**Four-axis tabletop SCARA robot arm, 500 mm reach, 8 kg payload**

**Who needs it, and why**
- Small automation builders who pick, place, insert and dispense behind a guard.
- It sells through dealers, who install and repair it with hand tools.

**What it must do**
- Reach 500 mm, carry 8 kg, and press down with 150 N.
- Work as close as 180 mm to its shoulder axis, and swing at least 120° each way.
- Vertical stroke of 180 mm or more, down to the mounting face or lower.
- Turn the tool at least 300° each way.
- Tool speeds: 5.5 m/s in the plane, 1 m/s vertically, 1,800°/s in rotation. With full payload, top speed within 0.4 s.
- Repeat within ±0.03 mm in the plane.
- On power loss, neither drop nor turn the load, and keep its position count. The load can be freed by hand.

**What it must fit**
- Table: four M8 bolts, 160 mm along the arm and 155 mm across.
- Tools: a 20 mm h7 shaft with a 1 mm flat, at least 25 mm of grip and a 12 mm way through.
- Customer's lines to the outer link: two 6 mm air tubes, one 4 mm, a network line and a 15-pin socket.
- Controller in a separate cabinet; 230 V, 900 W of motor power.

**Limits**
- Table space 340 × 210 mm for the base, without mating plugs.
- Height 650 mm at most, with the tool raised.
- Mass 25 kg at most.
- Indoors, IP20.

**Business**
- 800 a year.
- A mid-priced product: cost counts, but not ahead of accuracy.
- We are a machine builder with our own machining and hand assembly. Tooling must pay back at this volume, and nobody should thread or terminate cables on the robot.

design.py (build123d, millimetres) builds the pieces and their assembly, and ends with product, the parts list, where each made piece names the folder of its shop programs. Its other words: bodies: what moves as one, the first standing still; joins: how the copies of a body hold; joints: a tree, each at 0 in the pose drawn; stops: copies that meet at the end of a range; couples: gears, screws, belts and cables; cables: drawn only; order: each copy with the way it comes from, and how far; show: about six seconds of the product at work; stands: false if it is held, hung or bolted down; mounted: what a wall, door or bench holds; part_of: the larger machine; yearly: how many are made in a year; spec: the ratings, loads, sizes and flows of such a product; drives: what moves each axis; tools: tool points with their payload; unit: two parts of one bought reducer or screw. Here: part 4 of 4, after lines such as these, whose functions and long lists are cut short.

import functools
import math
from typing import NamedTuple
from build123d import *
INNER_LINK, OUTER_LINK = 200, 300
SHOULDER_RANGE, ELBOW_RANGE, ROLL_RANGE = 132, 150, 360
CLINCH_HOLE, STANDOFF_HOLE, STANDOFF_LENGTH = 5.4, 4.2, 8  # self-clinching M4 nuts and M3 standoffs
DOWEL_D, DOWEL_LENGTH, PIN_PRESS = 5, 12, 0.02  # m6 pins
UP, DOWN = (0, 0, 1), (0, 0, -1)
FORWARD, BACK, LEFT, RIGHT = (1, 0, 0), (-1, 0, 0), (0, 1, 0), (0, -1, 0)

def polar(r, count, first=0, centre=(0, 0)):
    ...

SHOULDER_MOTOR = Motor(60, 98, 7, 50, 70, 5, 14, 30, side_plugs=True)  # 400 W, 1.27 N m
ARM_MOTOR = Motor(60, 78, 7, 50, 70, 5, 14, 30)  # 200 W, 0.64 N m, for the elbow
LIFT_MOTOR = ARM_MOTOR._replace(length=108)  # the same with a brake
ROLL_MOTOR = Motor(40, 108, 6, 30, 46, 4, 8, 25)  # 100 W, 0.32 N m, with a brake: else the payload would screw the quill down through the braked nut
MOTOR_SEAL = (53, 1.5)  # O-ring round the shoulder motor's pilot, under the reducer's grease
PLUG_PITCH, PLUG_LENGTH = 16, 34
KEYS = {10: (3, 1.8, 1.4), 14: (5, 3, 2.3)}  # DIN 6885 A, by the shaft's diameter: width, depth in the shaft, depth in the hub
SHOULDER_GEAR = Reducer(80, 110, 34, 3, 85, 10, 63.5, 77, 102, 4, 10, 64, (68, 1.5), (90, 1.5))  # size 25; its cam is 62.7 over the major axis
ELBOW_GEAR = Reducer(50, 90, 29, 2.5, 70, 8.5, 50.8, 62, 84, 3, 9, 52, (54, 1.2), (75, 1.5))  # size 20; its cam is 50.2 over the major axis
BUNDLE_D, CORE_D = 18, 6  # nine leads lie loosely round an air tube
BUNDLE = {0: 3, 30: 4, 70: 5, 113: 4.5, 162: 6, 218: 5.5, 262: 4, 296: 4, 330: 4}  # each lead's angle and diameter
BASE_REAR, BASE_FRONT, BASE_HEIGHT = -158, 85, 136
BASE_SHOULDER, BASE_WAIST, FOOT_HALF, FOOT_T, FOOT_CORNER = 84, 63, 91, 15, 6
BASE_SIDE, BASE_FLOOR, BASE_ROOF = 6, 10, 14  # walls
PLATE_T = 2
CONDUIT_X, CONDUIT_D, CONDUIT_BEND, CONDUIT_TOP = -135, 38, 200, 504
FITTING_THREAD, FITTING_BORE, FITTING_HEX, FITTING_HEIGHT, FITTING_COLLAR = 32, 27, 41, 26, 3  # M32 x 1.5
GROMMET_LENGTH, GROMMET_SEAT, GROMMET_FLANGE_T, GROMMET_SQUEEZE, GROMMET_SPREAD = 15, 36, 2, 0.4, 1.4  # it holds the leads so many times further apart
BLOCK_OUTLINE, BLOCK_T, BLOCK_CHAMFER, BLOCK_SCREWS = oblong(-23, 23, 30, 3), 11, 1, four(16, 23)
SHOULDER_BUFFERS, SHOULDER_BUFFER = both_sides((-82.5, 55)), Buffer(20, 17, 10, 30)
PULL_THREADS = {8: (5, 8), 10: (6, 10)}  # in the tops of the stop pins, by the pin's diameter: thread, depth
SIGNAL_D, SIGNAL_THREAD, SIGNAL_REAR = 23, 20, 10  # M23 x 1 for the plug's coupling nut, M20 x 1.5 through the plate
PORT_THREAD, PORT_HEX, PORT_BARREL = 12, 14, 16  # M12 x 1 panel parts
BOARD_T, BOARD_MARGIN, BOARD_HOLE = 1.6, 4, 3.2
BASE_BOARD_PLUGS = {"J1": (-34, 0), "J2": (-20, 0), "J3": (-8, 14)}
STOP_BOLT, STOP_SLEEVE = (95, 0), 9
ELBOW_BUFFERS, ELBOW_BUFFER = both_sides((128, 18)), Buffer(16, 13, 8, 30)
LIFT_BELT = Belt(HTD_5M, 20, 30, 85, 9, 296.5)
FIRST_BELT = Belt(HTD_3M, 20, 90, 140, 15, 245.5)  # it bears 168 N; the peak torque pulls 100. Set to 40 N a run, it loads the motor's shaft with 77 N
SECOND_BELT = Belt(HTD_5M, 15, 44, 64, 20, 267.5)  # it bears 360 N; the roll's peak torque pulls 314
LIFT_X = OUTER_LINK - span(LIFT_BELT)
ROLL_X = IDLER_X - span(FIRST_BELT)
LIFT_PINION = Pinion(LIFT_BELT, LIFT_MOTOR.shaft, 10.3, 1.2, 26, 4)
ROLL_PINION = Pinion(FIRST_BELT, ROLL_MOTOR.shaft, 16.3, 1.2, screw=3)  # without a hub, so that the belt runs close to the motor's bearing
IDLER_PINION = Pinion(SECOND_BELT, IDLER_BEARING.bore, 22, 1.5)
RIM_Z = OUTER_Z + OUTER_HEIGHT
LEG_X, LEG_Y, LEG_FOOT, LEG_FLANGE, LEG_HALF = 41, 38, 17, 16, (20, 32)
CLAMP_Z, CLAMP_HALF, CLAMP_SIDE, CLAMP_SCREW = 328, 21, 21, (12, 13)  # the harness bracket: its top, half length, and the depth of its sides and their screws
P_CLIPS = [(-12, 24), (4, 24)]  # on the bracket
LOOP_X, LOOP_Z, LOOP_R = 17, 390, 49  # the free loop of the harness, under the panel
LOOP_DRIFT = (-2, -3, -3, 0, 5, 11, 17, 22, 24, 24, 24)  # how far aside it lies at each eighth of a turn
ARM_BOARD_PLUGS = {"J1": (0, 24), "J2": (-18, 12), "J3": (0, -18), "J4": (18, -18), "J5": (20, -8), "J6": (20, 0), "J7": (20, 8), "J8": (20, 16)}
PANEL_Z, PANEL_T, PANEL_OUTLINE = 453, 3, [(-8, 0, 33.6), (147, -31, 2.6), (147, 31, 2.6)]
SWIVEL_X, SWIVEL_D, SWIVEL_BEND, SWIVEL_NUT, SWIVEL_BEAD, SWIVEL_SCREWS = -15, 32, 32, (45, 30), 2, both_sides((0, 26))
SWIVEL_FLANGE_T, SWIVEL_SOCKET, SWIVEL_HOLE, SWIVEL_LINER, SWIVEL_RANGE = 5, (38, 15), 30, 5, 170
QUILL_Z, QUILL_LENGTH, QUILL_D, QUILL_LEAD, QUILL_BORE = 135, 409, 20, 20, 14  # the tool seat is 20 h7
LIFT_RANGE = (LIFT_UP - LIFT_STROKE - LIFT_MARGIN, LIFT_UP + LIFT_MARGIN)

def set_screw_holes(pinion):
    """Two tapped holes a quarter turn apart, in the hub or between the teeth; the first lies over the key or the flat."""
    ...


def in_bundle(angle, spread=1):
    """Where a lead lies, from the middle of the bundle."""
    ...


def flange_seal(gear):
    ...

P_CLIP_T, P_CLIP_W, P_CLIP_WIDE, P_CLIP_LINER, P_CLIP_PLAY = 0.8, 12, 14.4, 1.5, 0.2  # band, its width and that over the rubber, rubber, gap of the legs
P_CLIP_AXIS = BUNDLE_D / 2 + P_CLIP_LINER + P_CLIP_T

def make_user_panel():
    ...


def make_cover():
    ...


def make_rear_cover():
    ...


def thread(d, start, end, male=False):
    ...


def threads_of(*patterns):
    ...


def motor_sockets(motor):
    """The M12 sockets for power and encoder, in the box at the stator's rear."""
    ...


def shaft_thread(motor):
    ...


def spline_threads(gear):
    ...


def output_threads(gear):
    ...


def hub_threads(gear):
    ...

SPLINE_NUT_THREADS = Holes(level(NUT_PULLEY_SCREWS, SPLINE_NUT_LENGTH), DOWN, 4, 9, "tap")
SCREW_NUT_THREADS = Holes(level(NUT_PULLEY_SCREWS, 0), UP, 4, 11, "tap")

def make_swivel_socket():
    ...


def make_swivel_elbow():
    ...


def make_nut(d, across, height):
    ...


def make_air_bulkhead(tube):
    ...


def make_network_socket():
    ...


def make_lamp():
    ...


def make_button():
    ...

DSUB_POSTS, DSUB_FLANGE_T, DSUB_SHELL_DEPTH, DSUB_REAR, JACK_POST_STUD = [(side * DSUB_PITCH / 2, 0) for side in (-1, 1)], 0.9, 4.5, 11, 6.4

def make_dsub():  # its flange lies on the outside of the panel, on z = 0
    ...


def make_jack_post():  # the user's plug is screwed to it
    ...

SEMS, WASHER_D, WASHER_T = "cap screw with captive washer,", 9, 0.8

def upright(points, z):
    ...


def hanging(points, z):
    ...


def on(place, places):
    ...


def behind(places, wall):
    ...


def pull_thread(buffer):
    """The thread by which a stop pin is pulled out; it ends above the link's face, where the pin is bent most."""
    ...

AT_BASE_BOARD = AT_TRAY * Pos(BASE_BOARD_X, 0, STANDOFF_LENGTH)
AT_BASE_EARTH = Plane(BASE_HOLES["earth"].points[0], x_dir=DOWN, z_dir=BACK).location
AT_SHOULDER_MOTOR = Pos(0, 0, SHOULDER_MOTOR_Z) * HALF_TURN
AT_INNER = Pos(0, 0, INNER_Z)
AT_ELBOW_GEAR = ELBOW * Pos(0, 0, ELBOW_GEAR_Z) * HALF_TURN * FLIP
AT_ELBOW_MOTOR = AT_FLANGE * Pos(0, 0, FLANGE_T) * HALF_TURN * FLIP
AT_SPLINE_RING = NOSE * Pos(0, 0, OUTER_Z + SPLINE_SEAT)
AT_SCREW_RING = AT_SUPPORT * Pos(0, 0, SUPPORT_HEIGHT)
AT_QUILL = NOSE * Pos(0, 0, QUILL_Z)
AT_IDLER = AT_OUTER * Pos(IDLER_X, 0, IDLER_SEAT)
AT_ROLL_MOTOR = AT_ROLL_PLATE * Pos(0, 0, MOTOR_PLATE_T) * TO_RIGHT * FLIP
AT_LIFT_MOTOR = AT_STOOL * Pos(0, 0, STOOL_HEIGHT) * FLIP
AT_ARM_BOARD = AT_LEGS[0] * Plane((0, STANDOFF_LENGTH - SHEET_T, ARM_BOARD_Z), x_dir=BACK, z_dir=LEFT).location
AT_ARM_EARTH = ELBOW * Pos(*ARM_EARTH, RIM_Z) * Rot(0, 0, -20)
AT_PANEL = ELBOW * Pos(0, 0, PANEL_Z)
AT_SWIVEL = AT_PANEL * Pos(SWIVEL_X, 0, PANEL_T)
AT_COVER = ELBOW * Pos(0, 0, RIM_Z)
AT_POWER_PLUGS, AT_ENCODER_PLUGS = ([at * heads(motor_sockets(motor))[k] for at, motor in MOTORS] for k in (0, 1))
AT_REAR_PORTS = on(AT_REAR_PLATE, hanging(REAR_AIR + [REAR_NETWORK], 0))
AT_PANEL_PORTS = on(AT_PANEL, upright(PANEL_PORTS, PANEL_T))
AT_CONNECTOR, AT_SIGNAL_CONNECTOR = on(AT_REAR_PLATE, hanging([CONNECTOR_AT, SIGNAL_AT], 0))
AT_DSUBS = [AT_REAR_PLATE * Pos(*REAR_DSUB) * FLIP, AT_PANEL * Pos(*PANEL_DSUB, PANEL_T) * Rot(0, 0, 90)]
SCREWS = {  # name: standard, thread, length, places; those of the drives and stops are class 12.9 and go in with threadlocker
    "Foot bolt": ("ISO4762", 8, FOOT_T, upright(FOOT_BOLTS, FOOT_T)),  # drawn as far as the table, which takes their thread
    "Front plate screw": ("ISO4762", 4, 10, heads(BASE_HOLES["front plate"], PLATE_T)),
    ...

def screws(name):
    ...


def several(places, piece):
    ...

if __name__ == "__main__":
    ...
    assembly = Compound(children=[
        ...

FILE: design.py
        AT_PANEL * make_user_panel(),  # User panel-1
        *several(AT_REAR_PORTS[:2] + AT_PANEL_PORTS[:2], make_air_bulkhead(6)),  # Large air union
        *several([AT_REAR_PORTS[2], AT_PANEL_PORTS[2]], make_air_bulkhead(4)),  # Small air union
        *several([AT_REAR_PORTS[3], AT_PANEL_PORTS[3]], make_network_socket()),  # Network socket
        AT_PANEL_PORTS[4] * make_lamp(),  # Lamp-1
        AT_PANEL_PORTS[5] * make_button(),  # Brake button-1
        *several(behind(AT_REAR_PORTS, PLATE_T) + behind(AT_PANEL_PORTS, PANEL_T), make_nut(PORT_THREAD, PORT_HEX, 3)),  # Panel nut
        *several(AT_DSUBS, make_dsub()),  # User socket
        *several([p for at in AT_DSUBS for p in on(at, upright(DSUB_POSTS, DSUB_FLANGE_T))], make_jack_post()),  # Jack post
        *several([p for at, wall in zip(AT_DSUBS, (PLATE_T, PANEL_T)) for p in on(at, hanging(DSUB_POSTS, -wall))], make_nut(3, 5.5, 2.4)),  # Jack post nut
        AT_COVER * make_cover(),  # Cover-1
        AT_COVER * make_rear_cover(),  # Rear cover-1
        AT_SWIVEL * make_swivel_socket(),  # Swivel socket-1
        AT_SWIVEL * make_swivel_elbow(),  # Swivel elbow-1
        *screws("Foot bolt"),  # Foot bolt
        *screws("Front plate screw"),  # Front plate screw
        *screws("Rear plate screw"),  # Rear plate screw
        *screws("Tray screw"),  # Tray screw
        *screws("Board screw"),  # Board screw
        *screws("Earth screw"),  # Earth screw
        *screws("Block screw"),  # Block screw
        *screws("Ring screw"),  # Ring screw
        *screws("Shoulder spline screw"),  # Shoulder spline screw
        *screws("Motor screw"),  # Motor screw
        *screws("Shaft end screw"),  # Shaft end screw
        *screws("Wave washer screw"),  # Wave washer screw
        *screws("Shoulder output screw"),  # Shoulder output screw
        *screws("Cap screw"),  # Cap screw
        *screws("Belly plate screw"),  # Belly plate screw
        *screws("Stop bolt"),  # Stop bolt
        *screws("Elbow ring screw"),  # Elbow ring screw
        *screws("Elbow output screw"),  # Elbow output screw
        *screws("Elbow spline screw"),  # Elbow spline screw
        *screws("Flange screw"),  # Flange screw
        *screws("Nut ring screw"),  # Nut ring screw
        *screws("Spline pulley screw"),  # Spline pulley screw
        *screws("Screw pulley screw"),  # Screw pulley screw
        *screws("Idler pulley screw"),  # Idler pulley screw
        *screws("Idler end screw"),  # Idler end screw
        *screws("Idler cap screw"),  # Idler cap screw
        *screws("Idler bracket screw"),  # Idler bracket screw
        *screws("Motor plate screw"),  # Motor plate screw
        *screws("Tension screw"),  # Tension screw
        *screws("Roll motor screw"),  # Roll motor screw
        *screws("Pinion set screw"),  # Pinion set screw
        *screws("Lift pulley set screw"),  # Lift pulley set screw
        *screws("Stool screw"),  # Stool screw
        *screws("Support screw"),  # Support screw
        *screws("Collar screw"),  # Collar screw
        *screws("Hatch screw"),  # Hatch screw
        *screws("Nut cover screw"),  # Nut cover screw
        *screws("Leg screw"),  # Leg screw
        *screws("Harness bracket screw"),  # Harness bracket screw
        *screws("P-clip screw"),  # P-clip screw
        *screws("Panel screw"),  # Panel screw
        *screws("Swivel screw"),  # Swivel screw
        *screws("Cover screw"),  # Cover screw
    ])


# ---------------------------------------------------------------- harness
SWIVEL_AT = INNER_LINK + SWIVEL_X


def copies(name, first, last=None):
    return [f"{name}-{k}" for k in range(first, (last or first) + 1)]


def all_of(name):
    return copies(name, 1, len(SCREWS[name][3]))


def end_on(body, place, reach, arriving=False):
    """A lead's end, so far along the z of a plug's place."""
    way = (place * Pos(0, 0, math.copysign(1, reach))).position - place.position
    return [body, list((place * Pos(0, 0, reach)).position), list(-way if arriving else way)]


def arch(u=0, v=0):
    """The way through the conduit, u toward the middle of its arch and v across."""
    x, top, r, s = CONDUIT_X + u, CONDUIT_TOP - u, CONDUIT_BEND - u, math.sqrt(0.5)
    foot = BASE_HEIGHT + BLOCK_T + 8
    return [["base", [x, v, foot], UP], ["base", [x, v, top - r], UP], ["inner arm", [x + r * (1 - s), v, top - r * (1 - s)], [s, 0, s]],
            ["inner arm", [x + r, v, top], FORWARD], ["swivel", [SWIVEL_AT - SWIVEL_BEND - 8, v, top], FORWARD]]


def loom(angle):
    """A lead's way from the rubber bush in the base, through conduit and swivel and once and a quarter round the free loop, to the end of the clips."""
    (u, v), (bush_u, bush_v) = in_bundle(angle), in_bundle(angle, GROMMET_SPREAD)
    mouth, top, bend, s = SWIVEL_AT - SWIVEL_BEND, CONDUIT_TOP - u, SWIVEL_BEND - u, math.sqrt(0.5)
    bush = [["base", [CONDUIT_X + bush_u, bush_v, BASE_HEIGHT + z], UP] for z in (-BASE_ROOF, GROMMET_LENGTH)]
    swivel = [["swivel", [mouth, v, top], FORWARD], ["swivel", [mouth + bend * s, v, top - bend * (1 - s)], [s, 0, -s]], ["swivel", [mouth + bend, v, top - bend], DOWN],
              ["swivel", [mouth + bend, v, PANEL_Z + PANEL_T - SWIVEL_LINER], DOWN]]
    coil = [Vector(x, y + v, z) for (x, z), y in zip(polar(LOOP_R + u, 8, 180, (LOOP_X, LOOP_Z)) * 2, LOOP_DRIFT)]
    loop = [arm_way(*coil[0], DOWN)] + [arm_way(*here, after - before) for before, here, after in zip(coil, coil[1:], coil[2:])]
    clips = [arm_way(LEG_X + x + side * P_CLIP_WIDE / 2, y + v, CLAMP_Z + P_CLIP_AXIS - u, FORWARD) for (x, y), side in zip(P_CLIPS, (-1, 1))]
    return bush + arch(u, v)[1:] + swivel + loop + clips


def lead(d, finish, *way):
    return {"d": d, "finish": finish, "through": list(way)}


def through_conduit(finish, angle, start, end):
    return lead(BUNDLE.get(angle, CORE_D), finish, *start, *loom(angle), *end)


def from_connector(angle):
    return end_on("base", AT_CONNECTOR * Pos(*polar(9, 1, angle)[0]), -12)


def board_plug(body, at, plugs, name, arriving=False):
    return end_on(body, at * Pos(*plugs[name]), BOARD_T + 7, arriving)


def base_plug(name, arriving=False):
    return board_plug("base", AT_BASE_BOARD, BASE_BOARD_PLUGS, name, arriving)


def arm_plug(name, arriving=False):
    return board_plug("outer arm", AT_ARM_BOARD, ARM_BOARD_PLUGS, name, arriving)


def base_way(x, y, z, way):
    return ["base", [x, y, z], list(Vector(way).normalized())]


def arm_way(x, y, z, way):
    return ["outer arm", [INNER_LINK + x, y, z], list(Vector(way).normalized())]


def to_motor(plugs, k):
    return end_on("outer arm" if k else "base", plugs[k], PLUG_LENGTH, True)


def to_panel(k):
    return end_on("outer arm", AT_PANEL_PORTS[k], -PORT_BARREL, True)


def from_rear(k):
    return end_on("base", AT_REAR_PORTS[k], -PORT_BARREL)


def to_earth(body, terminal):
    return end_on(body, terminal * Pos(0, 0, 2.4) * Rot(0, 90, 0), 18, True)


POWER, SIGNAL, EARTH = "orange plastic", "grey plastic", "#7ab800 plastic"

# Supply, all from the controller's cabinet (230 V AC, fused at 10 A), by two screened cables whose plugs cannot be swapped.
# Motor power and earth enter by the robot connector (630 V); brake feed, lamp line, 24 V, 5 V and the encoders' pairs by the signal connector.
# Each shell takes its own cable's screen, and its toothed lock nut cuts through the rear plate's anodising.
#   motor power, 230 V three-phase from four drives, 4 x 0.5 mm2 with earth: shoulder 2.8 A rated, 8.4 peak; elbow and lift 1.5 A, 4.5 peak; roll 1.1 A, 3.3 peak.
#     Each runs from the robot connector to its motor's power plug. The cabinet's two-channel stop circuit cuts all four drives and the brakes' feed.
#     Relays that close without power then short the windings of the lift and roll motors.
#   brake feed, 24 V, switched in the cabinet and fused at 1 A on the base board: lift brake (0.29 A) and roll brake (0.26 A), by the signal cable and the arm board.
#     Both coils lie on the earthed 0 V, so that a broken or chafed feed closes the brakes.
#   lamp line, 24 V, 0.02 A, from an auxiliary contact of the drives' contactor, fused on the base board, by the signal cable and the arm board:
#     the lamp is lit only while the drives are live, and the cabinet reads its current, so that a failed lamp is reported.
#   24 V, fused at 1 A on the base board: release button. It stays on in a stop and, from a battery in the cabinet, with the mains off, so that the button can feed the brakes and free the quill.
#     The cabinet reads the brake feed back, and won't start the drives while a stuck button keeps it live.
#   5 V, 0.5 A: four absolute encoders, each on an RS-485 pair of its drive; the shoulder's plugs into the base board, the others into the arm board.
#   3.6 V, 0.2 mA: two lithium cells on the base board, each behind its own diode, keep the encoders' turn counts. They are changed one at a time, with the cabinet off.
#   earth, 2.5 mm2: from the robot connector's two leading pins to a screw of its own in the base, and to one in the outer arm. No lead runs in the inner arm.
#     Both pins are joined to the shell, on whose earth terminal the motors' four earth cores end.
#   user lines, 30 V, 1 A, network and air, 0.59 MPa: from the rear plate to the user panel.
# The leads that leave the rear plate and its board lie in loops, so that both come out, for a change of the cells, while all stays connected.
# The ten leads of the harness are torsion-rated robot cable and soft tube, laid loose and greased. From the swivel's liner to the first clip they run free for 455 mm,
#   in a loop of radius 49: the elbow's 150 degrees each way twist them by 330 degrees a metre. Two screwed clips take all pull and twist off the plugs.
cables = [
    lead(CONDUIT_D, "black corrugated plastic", *arch()),  # the conduit, over the crests of its ribs
    # shoulder motor: power, encoder
    lead(5.5, POWER, from_connector(10), base_way(-113, -25, 48, (0.2, -0.7, 0.6)), base_way(-114, -33, 112, (-0.1, 0.8, 0.6)), base_way(-117, 5, 108, (0, 0.6, -0.7)),
         to_motor(AT_POWER_PLUGS, 0)),
    lead(4, SIGNAL, base_plug("J3"), base_way(-85, 16, 74, (-0.4, 0, 0.9)), base_way(-116, 22, 93, (-1, -0.2, -0.2)), base_way(-130, 13, 79, (-0.2, -0.6, -1)),
         to_motor(AT_ENCODER_PLUGS, 0)),
    # signals: signal connector to base board, base board to arm board
    lead(5, SIGNAL, end_on("base", AT_SIGNAL_CONNECTOR, -SIGNAL_REAR), base_way(-109, 40, 80, (0.1, -0.5, -0.9)), base_way(-104, 21, 65, (0, -0.9, -0.4)), base_plug("J1", True)),
    through_conduit(SIGNAL, 218, [base_plug("J2"), base_way(-74, -24, 89, (0, -0.9, 0.2)), base_way(-124, -59, 83, (-0.9, 0.4, 0))],
                    [arm_way(84, 21, 369, (0.6, 0, 0.9)), arm_way(82, 3, 424, (-0.9, -0.4, 0.4)), arm_way(46, -10, 423, (-1, -1.1, 0)), arm_plug("J1", True)]),
    # earth: base, outer arm
    lead(3, EARTH, from_connector(60), base_way(-110, 26, 55, (0, 0.3, 0.9)), base_way(-133, 16, 83, (-0.7, -0.8, 0.3)), to_earth("base", AT_BASE_EARTH)),
    through_conduit(EARTH, 0, [from_connector(120), base_way(-96, -42, 37, (0.7, -0.3, 0.7)), base_way(-101, -13, 88, (-0.8, 0.7, 0.4))],
                    [arm_way(92, 26, 312, (0.7, 0.2, -0.7)), arm_way(101, 38, 285, (-0.5, 0.5, -0.7)), to_earth("outer arm", AT_ARM_EARTH)]),
    # power: elbow, lift and roll motors
    through_conduit(POWER, 330, [from_connector(220), base_way(-87, -20, 48, (1, -0.1, 0.3)), base_way(-73, -9, 88, (-0.6, 0.3, 0.7))],
                    [arm_way(68, 11, 331, (0.5, -0.9, -0.1)), arm_way(50, -25, 341, (-0.9, -0.4, 0.3)), arm_way(-9, -19, 352, (-0.9, 0.2, -0.2)), to_motor(AT_POWER_PLUGS, 1)]),
    through_conduit(POWER, 30, [from_connector(320), base_way(-88, 24, 45, (0.6, 0.7, 0.5)), base_way(-90, 40, 85, (-0.6, -0.2, 0.7))],
                    [arm_way(96, 28, 359, (0.6, 0, 0.8)), arm_way(128, 27, 413, (0.6, 0, 0.8)), arm_way(183, 10, 437, (0.7, -0.3, -0.7)), to_motor(AT_POWER_PLUGS, 2)]),
    through_conduit(POWER, 262, [from_connector(170), base_way(-92, -31, 34, (0.3, -0.7, 0.6)), base_way(-112, -34, 84, (-0.7, 0.5, 0.6))],
                    [arm_way(84, 21, 361, (0.6, 0.3, 0.8)), arm_way(95, 18, 379, (0.4, -0.6, 0.8)), arm_way(102, -23, 388, (0, -0.7, -0.7)), to_motor(AT_POWER_PLUGS, 3)]),
    # encoders: elbow, lift and roll motors
    lead(4, SIGNAL, arm_plug("J4"), arm_way(15, -8, 378, (-0.8, 0.5, -0.3)), arm_way(-26, -17, 358, (-0.8, 0.2, -0.7)), arm_way(-37, -2, 344, (-0.2, 0.8, -0.6)),
         to_motor(AT_ENCODER_PLUGS, 1)),
    lead(4, SIGNAL, arm_plug("J2"), arm_way(94, 4, 419, (0.9, 0.4, 0.4)), arm_way(107, 12, 426, (0.7, 0.5, 0.4)), arm_way(163, 7, 447, (0.9, -0.5, -0.1)),
         to_motor(AT_ENCODER_PLUGS, 2)),
    lead(4, SIGNAL, arm_plug("J3"), arm_way(43, -1, 424, (0.5, -0.2, 1)), arm_way(71, -7, 433, (1, -0.3, -0.4)), to_motor(AT_ENCODER_PLUGS, 3)),
    # lift brake, roll brake, their release button, lamp
    lead(2.5, "red plastic", arm_plug("J5"), arm_way(43, -7, 386, (1.1, 0, -0.1)), arm_way(74, -9, 385, (1, 0.1, 0)),
         arm_way(LIFT_X - LIFT_MOTOR.frame / 2, 0, RIM_Z + 105, FORWARD)),
    lead(2.5, "red plastic", arm_plug("J6"), arm_way(29, -8, 385, (0.5, 0.1, -0.9)), arm_way(59, -32, 336, (0.5, -0.2, -0.8)),
         arm_way(ROLL_X, -ROLL_MOTOR.frame / 2, RIM_Z + 35, LEFT)),
    lead(2.5, "black plastic", arm_plug("J7"), arm_way(50, -5, 428, (1.1, 0.2, 0.1)), arm_way(69, 10, 435, (0.4, 0.3, 1)), to_panel(5)),
    lead(2.5, "black plastic", arm_plug("J8"), arm_way(29, -10, 422, (0.8, 0.2, 0.5)), to_panel(4)),
    # user lines: three air tubes, network, signals
    through_conduit("blue plastic", None, [from_rear(0), base_way(-86, -28, 62, (0.7, 0.8, 0.5)), base_way(-74, 9, 75, (-0.4, 1, 0.2)), base_way(-94, 24, 81, (-1, 0.1, 0.2))],
                    [arm_way(84, 28, 355, (0.6, 0.1, 0.7)), arm_way(101, 11, 398, (0, -0.7, 0.8)), to_panel(0)]),
    through_conduit("blue plastic", 162, [from_rear(1), base_way(-96, 11, 38, (0.3, -0.9, 0.3)), base_way(-99, -18, 54, (-0.5, -0.6, 0.6)),
                                          base_way(-135, -13, 87, (-0.5, 0.5, 0.7))],
                    [arm_way(89, 25, 393, (0.3, -0.3, 1)), to_panel(1)]),
    through_conduit("blue plastic", 296, [from_rear(2), base_way(-82, -42, 34, (0.7, 0.4, 0.6)), base_way(-84, -15, 82, (-0.7, 0.3, 0.6))],
                    [arm_way(86, 23, 356, (0.8, 0.1, 0.8)), arm_way(109, 12, 391, (0.3, -0.5, 0.8)), to_panel(2)]),
    through_conduit("green plastic", 113, [from_rear(3), base_way(-85, 3, 64, (0, -1.1, -0.3)), base_way(-114, -27, 76, (-0.9, 0.1, 0.5))],
                    [arm_way(82, 32, 363, (0.6, -0.2, 0.8)), arm_way(102, 21, 397, (0.4, -0.4, 0.9)), to_panel(3)]),
    through_conduit("black plastic", 70, [end_on("base", AT_DSUBS[0], -DSUB_REAR), base_way(-65, 15, 88, (0.4, 0.7, 0.6)), base_way(-79, 48, 105, (-0.9, 0.4, 0.1)),
                                          base_way(-127, 25, 99, (-0.3, -0.9, 0.3))],
                    [arm_way(95, 33, 374, (0.4, -0.2, 0.9)), arm_way(103, 28, 392, (0.4, -0.3, 0.9)), arm_way(125, 9, 423, (0.8, -0.6, 0.4)),
                     end_on("outer arm", AT_DSUBS[1], -DSUB_REAR, True)]),
]

# ---------------------------------------------------------------- product
GREY, WHITE = "#bcc0b5 paint", "#f1f1f3 plastic"


def made(material, finish):
    return {"material": material, "finish": finish}


def bought(name, material, finish, grams, threads=()):
    return {"bought": name, "material": material, "finish": finish, "grams": grams, **({"threads": list(threads)} if threads else {})}


def motor_pieces(name, motor, rating, grams, option="shaft seal"):
    unit = f"AC servo motor {rating}, {motor.frame} mm frame, 230 V, 3000 rpm rated, 6000 top, 17-bit absolute encoder, winding with thermal protector, {option}"
    return {f"{name} motor stator": bought(unit, "aluminium and electrical steel", "black paint", round(0.72 * grams), threads_of(motor_sockets(motor))),
            f"{name} motor rotor": bought(unit, "alloy steel", "bright steel", round(0.22 * grams), [] if motor is ROLL_MOTOR else threads_of(shaft_thread(motor))),
            f"{name} motor encoder": bought(unit, "PBT", "#a3201a plastic", round(0.06 * grams))}


def o_ring_piece(seal):
    return {"bought": "ORING {}x{}".format(*seal), "material": "rubber NBR"}


def gear_pieces(name, gear, rating, grams):
    unit = f"strain wave reducer, silk-hat unit with crossed roller bearing and lip seal, {rating}, {gear.ratio} to 1"
    return {f"{name} circular spline": bought(unit, "alloy steel", "grey steel", round(0.37 * grams), threads_of(spline_threads(gear))),
            f"{name} output bearing ring": bought(unit, "bearing steel", "bright steel", round(0.41 * grams), threads_of(output_threads(gear))),
            f"{name} flexspline": bought(unit, "alloy steel", "bright steel", round(0.1 * grams)),
            f"{name} wave generator": bought(unit, "bearing steel", "bright steel", round(0.12 * grams), threads_of(hub_threads(gear))),
            f"{name} spline O-ring": o_ring_piece(gear.spline_seal),
            f"{name} output O-ring": o_ring_piece(gear.hat_seal),
            f"{name} flange O-ring": o_ring_piece(flange_seal(gear))}


def belt_piece(belt, grams):
    name = f"timing belt HTD {belt.tooth.pitch}M, {belt.width} wide, endless, {belt.teeth * belt.tooth.pitch} long, {belt.teeth} teeth"
    return {**bought(name, "rubber", "black rubber", grams), "flexible": True}


def pulley_piece(pinion, grams):
    belt, keyway = pinion.belt, ", keyway" if pinion.bore in KEYS else ""
    name = f"timing pulley HTD {belt.tooth.pitch}M, {belt.small} teeth, {belt.width} mm belt, bore {pinion.bore}{keyway}"
    return bought(name, "aluminium 6061", "aluminium", grams, threads_of(*set_screw_holes(pinion)))


def buffer_pieces(name, buffer, finish, grams):
    return {f"{name} stop pin": bought(f"hardened dowel pin {buffer.pin} m6 x {buffer.pin_length}, steel, with internal thread M{PULL_THREADS[buffer.pin][0]}, ISO 8735",
                                       "bearing steel", "bright steel", grams[0], threads_of(pull_thread(buffer))),
            f"{name} buffer": bought(f"urethane sleeve 95 Shore A, {buffer.d} x {buffer.height}, for a {buffer.pin} mm pin", "TPU", finish, grams[1])}


def panel_piece(name, material, finish, grams):
    return bought(name, material, finish, grams, [thread(PORT_THREAD, (0, 0, 0), (0, 0, -PORT_BARREL), male=True)])


MADE = {
    "Base": made("aluminium 6063-T6", GREY),
    "Front plate": made("aluminium 5052-H32", "aluminium"),
    "Rear plate": made("aluminium 5052-H32", "aluminium"),
    "Board tray": made("steel DC01", "zinc steel"),
    "Base board": made("FR4", "green"),
    "Conduit block": made("aluminium 6061-T6", "aluminium"),
    "Shoulder ring": made("aluminium 6061-T6", "black anodised"),
    "Wave generator washer": made("mild steel S235", "blackened steel"),
    "Inner arm": made("aluminium A356", GREY),
    "Shoulder cap": made("aluminium 5052-H32", GREY),
    "Belly plate": made("aluminium 5052-H32", GREY),
    "Elbow ring": made("aluminium 6061-T6", "polished aluminium"),
    "Outer arm": made("aluminium A356", GREY),
    "Motor flange": made("aluminium 6061-T6", "aluminium"),
    "Hatch": made("aluminium 5052-H32", GREY),
    "Nut cover": made("ABS", "#d4d4d6 plastic"),
    "Spline pulley": made("aluminium 6061-T6", "aluminium"),
    "Nut support": made("aluminium 6061-T6", "aluminium"),
    "Screw pulley": made("aluminium 6061-T6", "aluminium"),
    "Stop collar": made("stainless steel 303", "stainless steel"),
    "Idler bracket": made("aluminium 6061-T6", "aluminium"),
    "Idler shaft": made("steel C45", "blackened steel"),
    "Idler pulley": made("aluminium 6061-T6", "aluminium"),
    "Roll motor plate": made("mild steel S235", "zinc steel"),
    "Lift motor plate": made("mild steel S235", "zinc steel"),
    "Motor stool": made("aluminium 6061-T6", "aluminium"),
    "Pulley flange": made("aluminium 5052-H32", "aluminium"),
    "Panel leg": made("steel DC01", "zinc steel"),
    "Harness bracket": made("steel DC01", "zinc steel"),
    "Arm board": made("FR4", "green"),
    "User panel": made("structural steel S355", "white paint"),
    "Cover": made("ABS V0", WHITE),
    "Rear cover": made("ABS V0", WHITE),
    "Shoulder motor flange": made("aluminium 6061-T6", "aluminium"),
    "Idler cap": made("aluminium 6061-T6", "aluminium"),
}
BALL_SCREW = "ball screw spline 20 x 20, hollow shaft with rotary screw nut and a snap ring groove, 409 long, C5"
BALL_SPLINE = "rotary ball spline nut 20 with support bearing, 66 N m"
SWIVEL = "swivelling elbow fitting for 38 mm corrugated conduit, flanged, 340 degrees between its stops"
P_CLIP = f"P-clip {BUNDLE_D} mm, band {P_CLIP_W} wide, rubber-lined steel, M5"

BOUGHT = {
    **motor_pieces("Shoulder", SHOULDER_MOTOR, "400 W, 1.27 N m", 1250),
    **motor_pieces("Arm", ARM_MOTOR, "200 W, 0.64 N m", 850),
    **motor_pieces("Lift", LIFT_MOTOR, "200 W, 0.64 N m", 1200, "holding brake 0.64 N m on a 24 V lead"),
    **motor_pieces("Roll", ROLL_MOTOR, "100 W, 0.32 N m", 640, "holding brake 0.32 N m on a 24 V lead"),
    **gear_pieces("Shoulder", SHOULDER_GEAR, "size 25, 63 N m", 1310),
    **gear_pieces("Elbow", ELBOW_GEAR, "size 20, 25 N m", 810),
    "Shoulder motor O-ring": o_ring_piece(MOTOR_SEAL),
    "Key": bought("motor shaft key, 5 x 5 x 16, round ends", "steel C45", "bright steel", 2.9),
    "Idler key": bought("idler shaft key, 3 x 3 x 16, round ends", "steel C45", "bright steel", 1.1),
    "Quill": bought(BALL_SCREW, "bearing steel", "chrome", 455),
    "Screw nut": bought(BALL_SCREW, "bearing steel", "bright steel", 250, threads_of(SCREW_NUT_THREADS)),
    "Screw nut bearing ring": bought(BALL_SCREW, "bearing steel", "grey steel", 140),
    "Spline nut": bought(BALL_SPLINE, "bearing steel", "bright steel", 200, threads_of(SPLINE_NUT_THREADS)),
    "Spline nut bearing ring": bought(BALL_SPLINE, "bearing steel", "grey steel", 130),
    "Quill bumper": bought("urethane bumper washer 22 x 36 x 3, self-adhesive", "TPU", "black rubber", 2.3),
    "Quill snap ring": {**bought("round wire circlip DIN 7993 A 20", "spring steel", "blackened spring steel", 1.5), "flexible": True},
    "Lift belt": belt_piece(LIFT_BELT, 13),
    "First roll belt": belt_piece(FIRST_BELT, 15),
    "Second roll belt": belt_piece(SECOND_BELT, 22),
    "Lift pulley": pulley_piece(LIFT_PINION, 28),
    "Roll motor pulley": pulley_piece(ROLL_PINION, 10),
    "Idler small pulley": pulley_piece(IDLER_PINION, 20),
    "Idler spacer": bought("steel distance bush 10.1 x 13 x 3", "mild steel S235", "blackened steel", 1.2),
    "Cap bearing spacer": bought("steel distance bush 8.1 x 12 x 2", "mild steel S235", "blackened steel", 1),
    "Idler end washer": bought("thick steel washer 4.3 x 12 x 3", "mild steel S235", "blackened steel", 2.3),
    "Idler bearing outer ring": {"bought": "BEARING 6900"},
    "Idler bearing inner ring": {"bought": "BEARING 6900"},
    "Cap bearing outer ring": {"bought": "BEARING 608"},
    "Cap bearing inner ring": {"bought": "BEARING 608"},
    "Bore circlip": {**bought("bore circlip DIN 472 22 x 1, groove 23 x 1.1", "spring steel", "blackened spring steel", 1), "flexible": True},
    **buffer_pieces("Shoulder", SHOULDER_BUFFER, "black rubber", (16, 5)),
    **buffer_pieces("Elbow", ELBOW_BUFFER, "#c4c7bd plastic", (10.4, 2.4)),
    "Conduit fitting": bought("straight fitting for 38 mm corrugated conduit, M32 x 1.5", "PA6", "black plastic", 22, [thread(FITTING_THREAD, (0, 0, 0), (0, 0, -BLOCK_T), male=True)]),
    "Harness clamp": bought("flanged strain-relief insert for ten leads, for a 27 mm bore", "rubber EPDM", "black rubber", 10),
    "P-clip band": bought(P_CLIP, "zinc steel", "zinc steel", 7.3),
    "P-clip liner": {**bought(P_CLIP, "rubber", "black rubber", 1.9), "flexible": True},
    "Swivel socket": bought(SWIVEL, "PA6", "black plastic", 12),
    "Swivel elbow": bought(SWIVEL, "PA6", "black plastic", 36),
    "Robot connector": bought("circular power panel connector M32, 12 pins and 2 leading earth pins, removable crimp contacts, keyed, screened, 630 V, 10 A", "brass", "chrome", 190,
                              [thread(FITTING_THREAD, (0, 0, 0), (0, 0, -12), male=True)]),
    "Connector nut": bought("toothed EMC lock nut M32 x 1.5", "brass", "nickel", 13, [thread(FITTING_THREAD, (0, 0, 0), (0, 0, 5))]),
    "Signal connector": bought("circular signal panel connector M23, 19 pins, removable crimp contacts, front mount M20 x 1.5, keyed, screened, 63 V, 7 A", "brass", "nickel", 50,
                               [thread(SIGNAL_THREAD, (0, 0, 0), (0, 0, -SIGNAL_REAR), male=True)]),
    "Signal connector nut": bought("toothed EMC lock nut M20 x 1.5", "brass", "nickel", 6, [thread(SIGNAL_THREAD, (0, 0, 0), (0, 0, 4))]),
    "Large air union": panel_piece("push-in bulkhead union M12 x 1, 6 mm tube, 10 bar", "brass", "brass", 17),
    "Small air union": panel_piece("push-in bulkhead union M12 x 1, 4 mm tube, 10 bar", "brass", "nickel", 18),
    "Network socket": panel_piece("circular connector M12 D, 4 pins, panel, front mount, 30 V, 2 A", "brass", "nickel", 14),
    "Lamp": panel_piece("panel indicator lamp 12 mm, LED, 24 V DC, amber", "PC", "#e08a1e plastic", 6),
    "Brake button": panel_piece("brake release push button, M12 x 1, normally open, 48 V, 2 A", "stainless steel 304", "stainless steel", 10),
    "Panel nut": bought("panel nut M12 x 1, 14 across flats", "brass", "nickel", 1.5, [thread(PORT_THREAD, (0, 0, 0), (0, 0, 3))]),
    "User socket": bought("D-sub socket, 15 pins, 30 V, 1 A", "steel and PBT", "zinc steel", 8),
    "Jack post": bought("hexagon jack post M3, 5 high", "brass", "nickel", 1, [thread(3, (0, 0, 0), (0, 0, -JACK_POST_STUD), male=True)]),
    "Jack post nut": {"bought": "ISO4032 M3"},
    "Power plug": bought("motor plug M12 S, 4 pins, keyed, 630 V, 12 A", "PA6", "orange plastic", 12, [thread(PORT_THREAD, (0, 0, 0), (0, 0, -8), male=True)]),
    "Encoder plug": bought("encoder plug M12 A, 8 pins, keyed, 30 V, 2 A", "PA6", "green plastic", 10, [thread(PORT_THREAD, (0, 0, 0), (0, 0, -8), male=True)]),
    "Earth terminal": bought("earth lug, tinned, for an M4 screw and 2.5 mm2", "copper, tinned", "tin", 0.8),
    "Dowel": {"bought": f"ISO2338 {DOWEL_D}x{DOWEL_LENGTH}"},
    "Stop sleeve": bought(f"steel distance bush 8.4 x 13 x {STOP_SLEEVE}", "mild steel S235", "zinc steel", 5.5),
    "Tension nut": {"bought": "ISO4032 M4"},
    "Standoff": {"bought": f"STANDOFF M3x{STANDOFF_LENGTH}"},
    "Clinch nut": {"bought": "CLINCH M4"},
}
BRIGHT_SCREWS = ("Front plate screw", "Rear plate screw", "Tray screw", "Cap screw", "Cover screw", "Nut cover screw", "Hatch screw", "Panel screw", "Board screw")
FASTENERS = {name: {"bought": f"{standard} M{d}x{length}", "finish": "stainless steel" if name in BRIGHT_SCREWS else "black steel"} for name, (standard, d, length, _) in SCREWS.items()}
for name, (standard, d, length, _) in SCREWS.items():
    if standard == SEMS:
        FASTENERS[name].update(material="alloy steel", grams=2.5, threads=[thread(d, (0, 0, -WASHER_T), (0, 0, -length), male=True)])
FASTENERS["Foot bolt"] = {**bought("table bolt M8, socket head, class 12.9, length to suit the table", "alloy steel", "black steel", 17, [thread(8, (0, 0, 0), (0, 0, -FOOT_T), male=True)]),
                          "hosted": True}


def one(*names):
    return [f"{name}-1" for name in names]


def put(names, way=UP, travel=60):
    return {"put": [names] if isinstance(names, str) else names, "from": list(way), "travel": travel}


def first(*names):
    return {"put": list(names)}


def group(name, *steps):
    return {"group": name, "steps": list(steps)}


def motor_unit(name):
    return one(f"{name} motor stator", f"{name} motor rotor", f"{name} motor encoder")


def gear_unit(name):
    return one(f"{name} circular spline", f"{name} output bearing ring", f"{name} flexspline")


def bearing(name):
    return one(f"{name} bearing outer ring", f"{name} bearing inner ring")


order = [
    first("Base-1"),
    group("shoulder module",
          first("Shoulder ring-1"), put("Dowel-1", DOWN), put("Shoulder spline O-ring-1"), put(gear_unit("Shoulder")), put(all_of("Shoulder spline screw"), DOWN),
          group("shoulder motor",  # the wave generator goes on after the flange, and enters the cup at its open end while the shaft is turned slowly
                first(*motor_unit("Shoulder")), put("Key-1", BACK), put("Shoulder motor O-ring-1"), put("Shoulder motor flange-1"), put(copies("Motor screw", 1, 4), DOWN, 120),
                put("Shoulder flange O-ring-1"), put("Shoulder wave generator-1"), put("Wave generator washer-1"), put(one("Shaft end screw") + copies("Wave washer screw", 1, 3))),
          put("@shoulder motor", DOWN), put(copies("Flange screw", 1, 3), DOWN, 120)),
    put("@shoulder module", UP, 140), put(all_of("Ring screw")),
    put(copies("Shoulder stop pin", 1, 2)), put(copies("Shoulder buffer", 1, 2)),
    group("elbow drive",
          first("Outer arm-1"), put(copies("Dowel", 3, 4)), put("Elbow spline O-ring-1", DOWN), put(gear_unit("Elbow"), DOWN), put(all_of("Elbow spline screw"), UP, 80),
          put("Elbow output O-ring-1", DOWN), put("Elbow ring-1", DOWN), put(all_of("Elbow output screw"), DOWN), put("Dowel-2", DOWN),
          group("elbow motor",  # as at the shoulder; it lifts out again by three screws, with the arms still joined
                first(*motor_unit("Arm")), put("Key-2", BACK), put("Motor flange-1", DOWN), put(copies("Motor screw", 5, 8), UP, 100), put("Elbow flange O-ring-1", DOWN),
                put("Elbow wave generator-1", DOWN), put("Wave generator washer-2", DOWN), put(["Shaft end screw-2"] + copies("Wave washer screw", 4, 6), DOWN)),
          put("@elbow motor", UP, 90), put(copies("Flange screw", 4, 6), UP, 100)),
    put("Shoulder output O-ring-1"), put("Inner arm-1"), put(all_of("Shoulder output screw")), put("Shoulder cap-1"), put(all_of("Cap screw")),
    put(copies("Elbow stop pin", 1, 2)), put(copies("Elbow buffer", 1, 2)),
    put("@elbow drive"), put(all_of("Elbow ring screw"), DOWN),
    put("Belly plate-1", DOWN, 8), put(all_of("Belly plate screw"), DOWN, 14),
    put("Stop sleeve-1", DOWN, 10), put("Stop bolt-1", DOWN, 30),
    put(one("Spline nut bearing ring", "Spline nut"), UP, 100), put(copies("Nut ring screw", 1, 6)), put("Spline pulley-1"), put(all_of("Spline pulley screw")),
    group("roll drive",  # its belt goes over the pulley's flange on the bench, and then lies open on the arm's floor
          first("Roll motor plate-1"), put(motor_unit("Roll")), put(all_of("Roll motor screw"), UP, 100), put("Roll motor pulley-1", DOWN),
          put("Pinion set screw-1", RIGHT, 10), put("Pinion set screw-2", FORWARD, 10), put("Tension nut-1", BACK), put("Tension screw-1", BACK), put("First roll belt-1", DOWN, 25)),
    put("@roll drive"),
    group("idler",  # its large pulley enters the first belt, and its own belt goes over the spline pulley: neither pulley has a flange
          first("Idler bracket-1"), put(copies("Dowel", 5, 6)), put(bearing("Idler")), put("Bore circlip-1"),
          put("Idler shaft-1", DOWN), put("Idler pulley-1", DOWN), put(all_of("Idler pulley screw"), DOWN),
          put("Idler spacer-1"), put("Idler key-1", BACK), put("Idler small pulley-1"), put("Cap bearing spacer-1"), put(bearing("Cap")), put("Idler end washer-1"), put("Idler end screw-1"),
          put("Second roll belt-1", UP, 50), put("Idler cap-1"), put(all_of("Idler cap screw")),  # the belt goes on and comes off over the bearing, with nothing pressed
          put(copies("Tension nut", 3, 4), FORWARD), put(copies("Tension screw", 3, 4), FORWARD)),
    put("@idler", UP, 70), put(all_of("Idler bracket screw")), put(copies("Motor plate screw", 1, 4)),  # the second belt is tensioned and locked, then the first
    group("quill",  # the lift belt is laid on in the open, from below, and the pulley's flange keeps it there
          first("Nut support-1"), put(one("Quill", "Screw nut", "Screw nut bearing ring"), UP, 200), put(copies("Nut ring screw", 7, 12)), put("Quill bumper-2", UP, 210),
          put("Screw pulley-1", DOWN, 180), put("Lift belt-1", DOWN, 180), put("Pulley flange-1", DOWN, 180), put(all_of("Screw pulley screw"), DOWN, 40)),
    put("@quill", UP, 220), put(all_of("Support screw")),
    group("lift drive",  # it is lowered into the belt's free end at the front of its slots, then drawn back
          first(*motor_unit("Lift")), put("Key-3", FORWARD), put("Lift pulley-1", DOWN), put("Lift pulley set screw-1", FORWARD, 10), put("Lift pulley set screw-2", RIGHT, 10),
          put("Motor stool-1", DOWN), put("Lift motor plate-1", DOWN), put(all_of("Stool screw"), UP, 120), put("Tension nut-2", BACK), put("Tension screw-2", BACK)),
    put("@lift drive"), put(copies("Motor plate screw", 5, 8)),
    put("Quill bumper-1", DOWN, 80), put("Hatch-1", DOWN, 110), put(all_of("Hatch screw"), DOWN), put("Nut cover-1", DOWN, 110), put(all_of("Nut cover screw"), DOWN),
    put("Stop collar-1", DOWN), put("Stop collar-2"), put("Quill snap ring-1", UP, 10),  # the upper collar is slid past the groove, and drawn up over the ring before it is clamped
    put(all_of("Collar screw"), FORWARD, 30),
    group("near leg", first("Panel leg-1"), put(copies("Standoff", 5, 8), RIGHT, 15), put(["Clinch nut-3", "Clinch nut-5"], DOWN, 10), put("Arm board-1", LEFT), put(copies("Board screw", 5, 8), LEFT)),
    group("far leg", first("Panel leg-2"), put(["Clinch nut-4", "Clinch nut-6"], DOWN, 10)),
    put("@near leg"), put("@far leg"), put(all_of("Leg screw"), UP, 30),
    # The next four groups are made up on the bench as one harness: the bare leads are drawn through bush, conduit, swivel and panel, then ended, clipped and tested.
    # No lead is threaded or ended on the robot, and a worn harness is changed whole.
    group("harness bracket",
          first("Harness bracket-1"), put(copies("Clinch nut", 9, 10), LEFT, 10), put(copies("Clinch nut", 11, 12), RIGHT, 10), put(copies("Clinch nut", 13, 14), DOWN, 10),
          *(put([f"P-clip band-{k}", f"P-clip liner-{k}"], UP, 30) for k in (1, 2)), put(all_of("P-clip screw"), UP, 30)),
    group("panel",
          first("User panel-1"), put(copies("Clinch nut", 7, 8), DOWN), put(copies("Large air union", 3, 4) + ["Small air union-2", "Network socket-2"] + one("Lamp", "Brake button")),
          put(copies("Panel nut", 5, 10), DOWN), put("User socket-2"), put(copies("Jack post", 3, 4)), put(copies("Jack post nut", 3, 4), DOWN),
          put(one("Swivel socket", "Swivel elbow")), put(all_of("Swivel screw"))),
    group("conduit foot", first("Conduit block-1"), put("Conduit fitting-1"), put("Harness clamp-1", DOWN)),
    group("rear panel",
          first("Rear plate-1"), put(copies("Large air union", 1, 2) + one("Small air union", "Network socket", "Robot connector", "Signal connector"), BACK),
          put(copies("Panel nut", 1, 4) + one("Connector nut", "Signal connector nut"), FORWARD), put("User socket-1", BACK), put(copies("Jack post", 1, 2), BACK), put(copies("Jack post nut", 1, 2), FORWARD),
          group("tray", first("Board tray-1"), put(copies("Standoff", 1, 4), DOWN), put(copies("Clinch nut", 1, 2), FORWARD, 10), put("Base board-1"), put(copies("Board screw", 1, 4))),
          put("@tray", FORWARD), put(all_of("Tray screw"), BACK)),
    put("@harness bracket", BACK, 130), put(copies("Harness bracket screw", 1, 2), RIGHT, 15), put(copies("Harness bracket screw", 3, 4), LEFT, 15),
    put(copies("Power plug", 2, 4) + copies("Encoder plug", 2, 4)), put("Earth terminal-2"), put("Earth screw-2"),
    put("Rear cover-1", BACK), put("Cover screw-5", UP, 200), put("@panel"), put(all_of("Panel screw")),
    put("@conduit foot", BACK), put(all_of("Block screw")), put(one("Power plug", "Encoder plug"), BACK, 130),
    put("Earth terminal-1", BACK, 20), put("Earth screw-1", BACK, 30),
    put("@rear panel", BACK, 150), put(all_of("Rear plate screw"), BACK), put("Front plate-1", FORWARD, 3), put(all_of("Front plate screw"), FORWARD, 30),
    put("Cover-1", UP, 280), put(copies("Cover screw", 1, 4), UP, 200),
    put(all_of("Foot bolt"), UP, 32),
]

bodies = {
    "base": one("Base"),
    "shoulder rotor": one("Shoulder motor rotor", "Shoulder wave generator", "Key", "Wave generator washer", "Shaft end screw") + copies("Wave washer screw", 1, 3),
    "inner arm": one("Inner arm", "Shoulder cap", "Belly plate", "Stop sleeve", "Stop bolt", "Shoulder output bearing ring", "Shoulder flexspline", "Shoulder output O-ring",
                     "Elbow ring", "Elbow output bearing ring", "Elbow flexspline", "Elbow output O-ring") + ["Dowel-2"] + copies("Elbow stop pin", 1, 2) + copies("Elbow buffer", 1, 2)
    + [c for name in ("Shoulder output screw", "Cap screw", "Belly plate screw", "Elbow ring screw", "Elbow output screw") for c in all_of(name)],
    "outer arm": one("Outer arm", "Elbow circular spline", "Elbow spline O-ring", "Motor flange", "Elbow flange O-ring", "Hatch", "Nut cover", "Spline nut bearing ring", "Nut support", "Screw nut bearing ring",
                     "Arm motor stator", "Arm motor encoder", "Idler bracket", "Roll motor plate", "Roll motor stator", "Roll motor encoder", "Lift motor plate", "Motor stool",
                     "Lift motor stator", "Lift motor encoder", "Lift belt", "First roll belt", "Second roll belt", "Arm board", "Harness bracket", "User panel", "Lamp", "Brake button",
                     "Cover", "Rear cover", "Swivel socket", "Idler cap", "Idler bearing outer ring", "Cap bearing outer ring", "Bore circlip")
    + [c for name in ("Panel leg", "P-clip band", "P-clip liner") for c in copies(name, 1, 2)]
    + [f"{name}-2" for name in ("Earth terminal", "Earth screw", "Small air union", "Network socket", "User socket")]
    + copies("Dowel", 3, 6) + copies("Flange screw", 4, 6) + copies("Tension nut", 1, 4) + copies("Power plug", 2, 4) + copies("Encoder plug", 2, 4) + copies("Standoff", 5, 8) + copies("Board screw", 5, 8)
    + copies("Clinch nut", 3, 14) + copies("Large air union", 3, 4) + copies("Panel nut", 5, 10) + copies("Jack post", 3, 4) + copies("Jack post nut", 3, 4) + copies("Motor screw", 5, 8)
    + [c for name in ("Elbow spline screw", "Idler cap screw", "P-clip screw", "Nut ring screw", "Idler bracket screw", "Motor plate screw", "Tension screw", "Roll motor screw", "Stool screw",
                      "Support screw", "Hatch screw", "Nut cover screw", "Leg screw", "Harness bracket screw", "Panel screw", "Swivel screw", "Cover screw") for c in all_of(name)],
    "elbow rotor": one("Arm motor rotor", "Elbow wave generator") + ["Key-2", "Wave generator washer-2", "Shaft end screw-2"] + copies("Wave washer screw", 4, 6),
    "spline nut": one("Spline nut", "Spline pulley", "Quill bumper") + all_of("Spline pulley screw"),
    "quill": one("Quill", "Quill snap ring") + copies("Stop collar", 1, 2) + all_of("Collar screw"),
    "screw nut": one("Screw nut", "Screw pulley", "Pulley flange") + ["Quill bumper-2"] + all_of("Screw pulley screw"),
    "lift rotor": one("Lift motor rotor", "Lift pulley") + ["Key-3"] + all_of("Lift pulley set screw"),
    "idler": one("Idler shaft", "Idler key", "Idler pulley", "Idler small pulley", "Idler end washer", "Idler end screw", "Idler bearing inner ring", "Cap bearing inner ring",
                 "Idler spacer", "Cap bearing spacer") + all_of("Idler pulley screw"),
    "roll rotor": one("Roll motor rotor", "Roll motor pulley") + all_of("Pinion set screw"),
    "swivel": one("Swivel elbow"),
}


def hinge(name, on_body, moves, place, swing=None, **more):
    return {"name": name, "type": "hinge", "on": on_body, "moves": moves, "at": list(place.position), "axis": list(UP), **({"range": [-swing, swing]} if swing else {}), **more}


product = {
    "name": "Four-axis SCARA robot, 500 mm, 8 kg",
    "yearly": 800,
    "pieces": {**{name: {"folder": name.lower().replace(" ", "_"), **piece} for name, piece in MADE.items()}, **BOUGHT, **FASTENERS},
    "bodies": bodies,
    "joins": [["Quill bumper-1", "Spline nut-1", "glue"], ["Quill bumper-2", "Screw nut-1", "glue"]]
    + [[dowel, seat, "press"] for dowel, seat in zip(copies("Dowel", 1, 6), one("Shoulder ring", "Elbow ring") + 2 * ["Outer arm-1"] + 2 * ["Idler bracket-1"])]
    + [[f"{name} stop pin-{k}", seat, "press"] for name, link in (("Shoulder", "Base-1"), ("Elbow", "Inner arm-1")) for k in (1, 2) for seat in (link, f"{name} buffer-{k}")]
    + [["Harness clamp-1", "Conduit fitting-1", "press"]]
    + [[collar, "Quill-1", "clamp"] for collar in copies("Stop collar", 1, 2)]
    + [[ring, "Idler shaft-1", "press"] for ring in one("Idler bearing inner ring", "Cap bearing inner ring")]
    + [[standoff, sheet, "press"] for standoff, sheet in zip(copies("Standoff", 1, 8), 4 * ["Board tray-1"] + 4 * ["Panel leg-1"])]
    + [[nut, sheet, "press"] for nut, sheet in zip(copies("Clinch nut", 1, 14), 2 * ["Board tray-1"] + 2 * copies("Panel leg", 1, 2) + 2 * ["User panel-1"] + 6 * ["Harness bracket-1"])],
    "joints": [
        hinge("shoulder", "base", "inner arm", AT_INNER, SHOULDER_RANGE),
        hinge("elbow", "inner arm", "outer arm", AT_ELBOW_GEAR, ELBOW_RANGE),
        hinge("roll", "outer arm", "spline nut", AT_SPLINE_RING, ROLL_RANGE),
        {"name": "lift", "type": "slide", "on": "spline nut", "moves": "quill", "at": list(AT_SPLINE_RING.position), "axis": list(UP), "range": list(LIFT_RANGE)},  # bumper to bumper
        hinge("shoulder rotor", "base", "shoulder rotor", AT_SHOULDER_MOTOR),
        hinge("elbow rotor", "outer arm", "elbow rotor", AT_ELBOW_MOTOR),
        hinge("screw nut", "outer arm", "screw nut", AT_SCREW_RING),
        hinge("lift rotor", "outer arm", "lift rotor", AT_LIFT_MOTOR),
        hinge("idler", "outer arm", "idler", AT_IDLER),
        hinge("roll rotor", "outer arm", "roll rotor", AT_ROLL_MOTOR),
        hinge("swivel", "outer arm", "swivel", AT_SWIVEL, SWIVEL_RANGE),
    ],
    "stops": [{"joint": "lift", "at": LIFT_RANGE[1], "between": one("Stop collar", "Quill bumper")}, {"joint": "lift", "at": LIFT_RANGE[0], "between": ["Stop collar-2", "Quill bumper-2"]}],
    "couples": [
        {"follows": "shoulder rotor", "drive": "shoulder", "ratio": -SHOULDER_GEAR.ratio, "between": one("Shoulder wave generator", "Shoulder flexspline"), "unit": True},
        {"follows": "elbow rotor", "drive": "elbow", "ratio": ELBOW_GEAR.ratio, "between": one("Elbow wave generator", "Elbow circular spline"), "unit": True},
        # the lift motor also turns the screw nut along with the roll, one to one, so that the quill keeps its height
        {"follows": "screw nut", "drive": "lift", "ratio": -360 / QUILL_LEAD, "between": one("Screw nut", "Quill"), "unit": True},
        {"follows": "lift rotor", "drive": "screw nut", "between": one("Lift pulley", "Screw pulley"), "belt": "Lift belt-1"},
        {"follows": "idler", "drive": "roll", "between": one("Idler small pulley", "Spline pulley"), "belt": "Second roll belt-1"},
        {"follows": "roll rotor", "drive": "idler", "between": one("Roll motor pulley", "Idler pulley"), "belt": "First roll belt-1"},
    ],
    "drives": [  # the motors' torque through reducers at 75%, belts at 93% and belt and screw at 85%; the reducers limit the shoulder, and the elbow's peak
        {"joint": "shoulder", "by": one("Shoulder motor stator", "Shoulder motor rotor"), "rated": 63, "peak": 137, "speed": 375},
        {"joint": "elbow", "by": one("Arm motor stator", "Arm motor rotor"), "rated": 24, "peak": 56, "speed": 588},
        {"joint": "lift", "by": one("Lift motor stator", "Lift motor rotor"), "rated": 250, "peak": 750, "speed": 1100, "brake": True, "with": "roll"},
        {"joint": "roll", "by": one("Roll motor stator", "Roll motor rotor"), "rated": 3.8, "peak": 11, "speed": 2000, "brake": True},
    ],
    "tools": [{"on": "Quill-1", "at": list(AT_QUILL.position), "payload_kg": 8}],
    "cables": cables,
    "order": order,
    "show": [
        {"move": {"shoulder": -50, "elbow": 75, "swivel": -75, "roll": 0}, "seconds": 0.9},
        {"move": {"lift": -120}, "seconds": 0.5},
        {"move": {"lift": 15}, "seconds": 0.5},
        {"move": {"shoulder": 85, "elbow": -80, "swivel": 80, "roll": 360}, "seconds": 1.6},
        {"move": {"lift": -120}, "seconds": 0.5},
        {"move": {"roll": 180}, "seconds": 0.5},
        {"move": {"lift": 15}, "seconds": 0.5},
        {"move": {"shoulder": 0, "elbow": 0, "swivel": 0, "roll": 0, "lift": 0}, "seconds": 1.1},
    ],
    "stands": False,
    "mounted": one("Base"),
    "part_of": "robot cell",  # its table takes the foot bolts; its guard and controller are left out
    "spec": {"grams": 19000, "volts": 230, "watts": 900, "ip": 20,
             "loads": [{"on": "Quill-1", "newtons": 150, "way": list(UP), "at": list(AT_QUILL.position)}]},
}
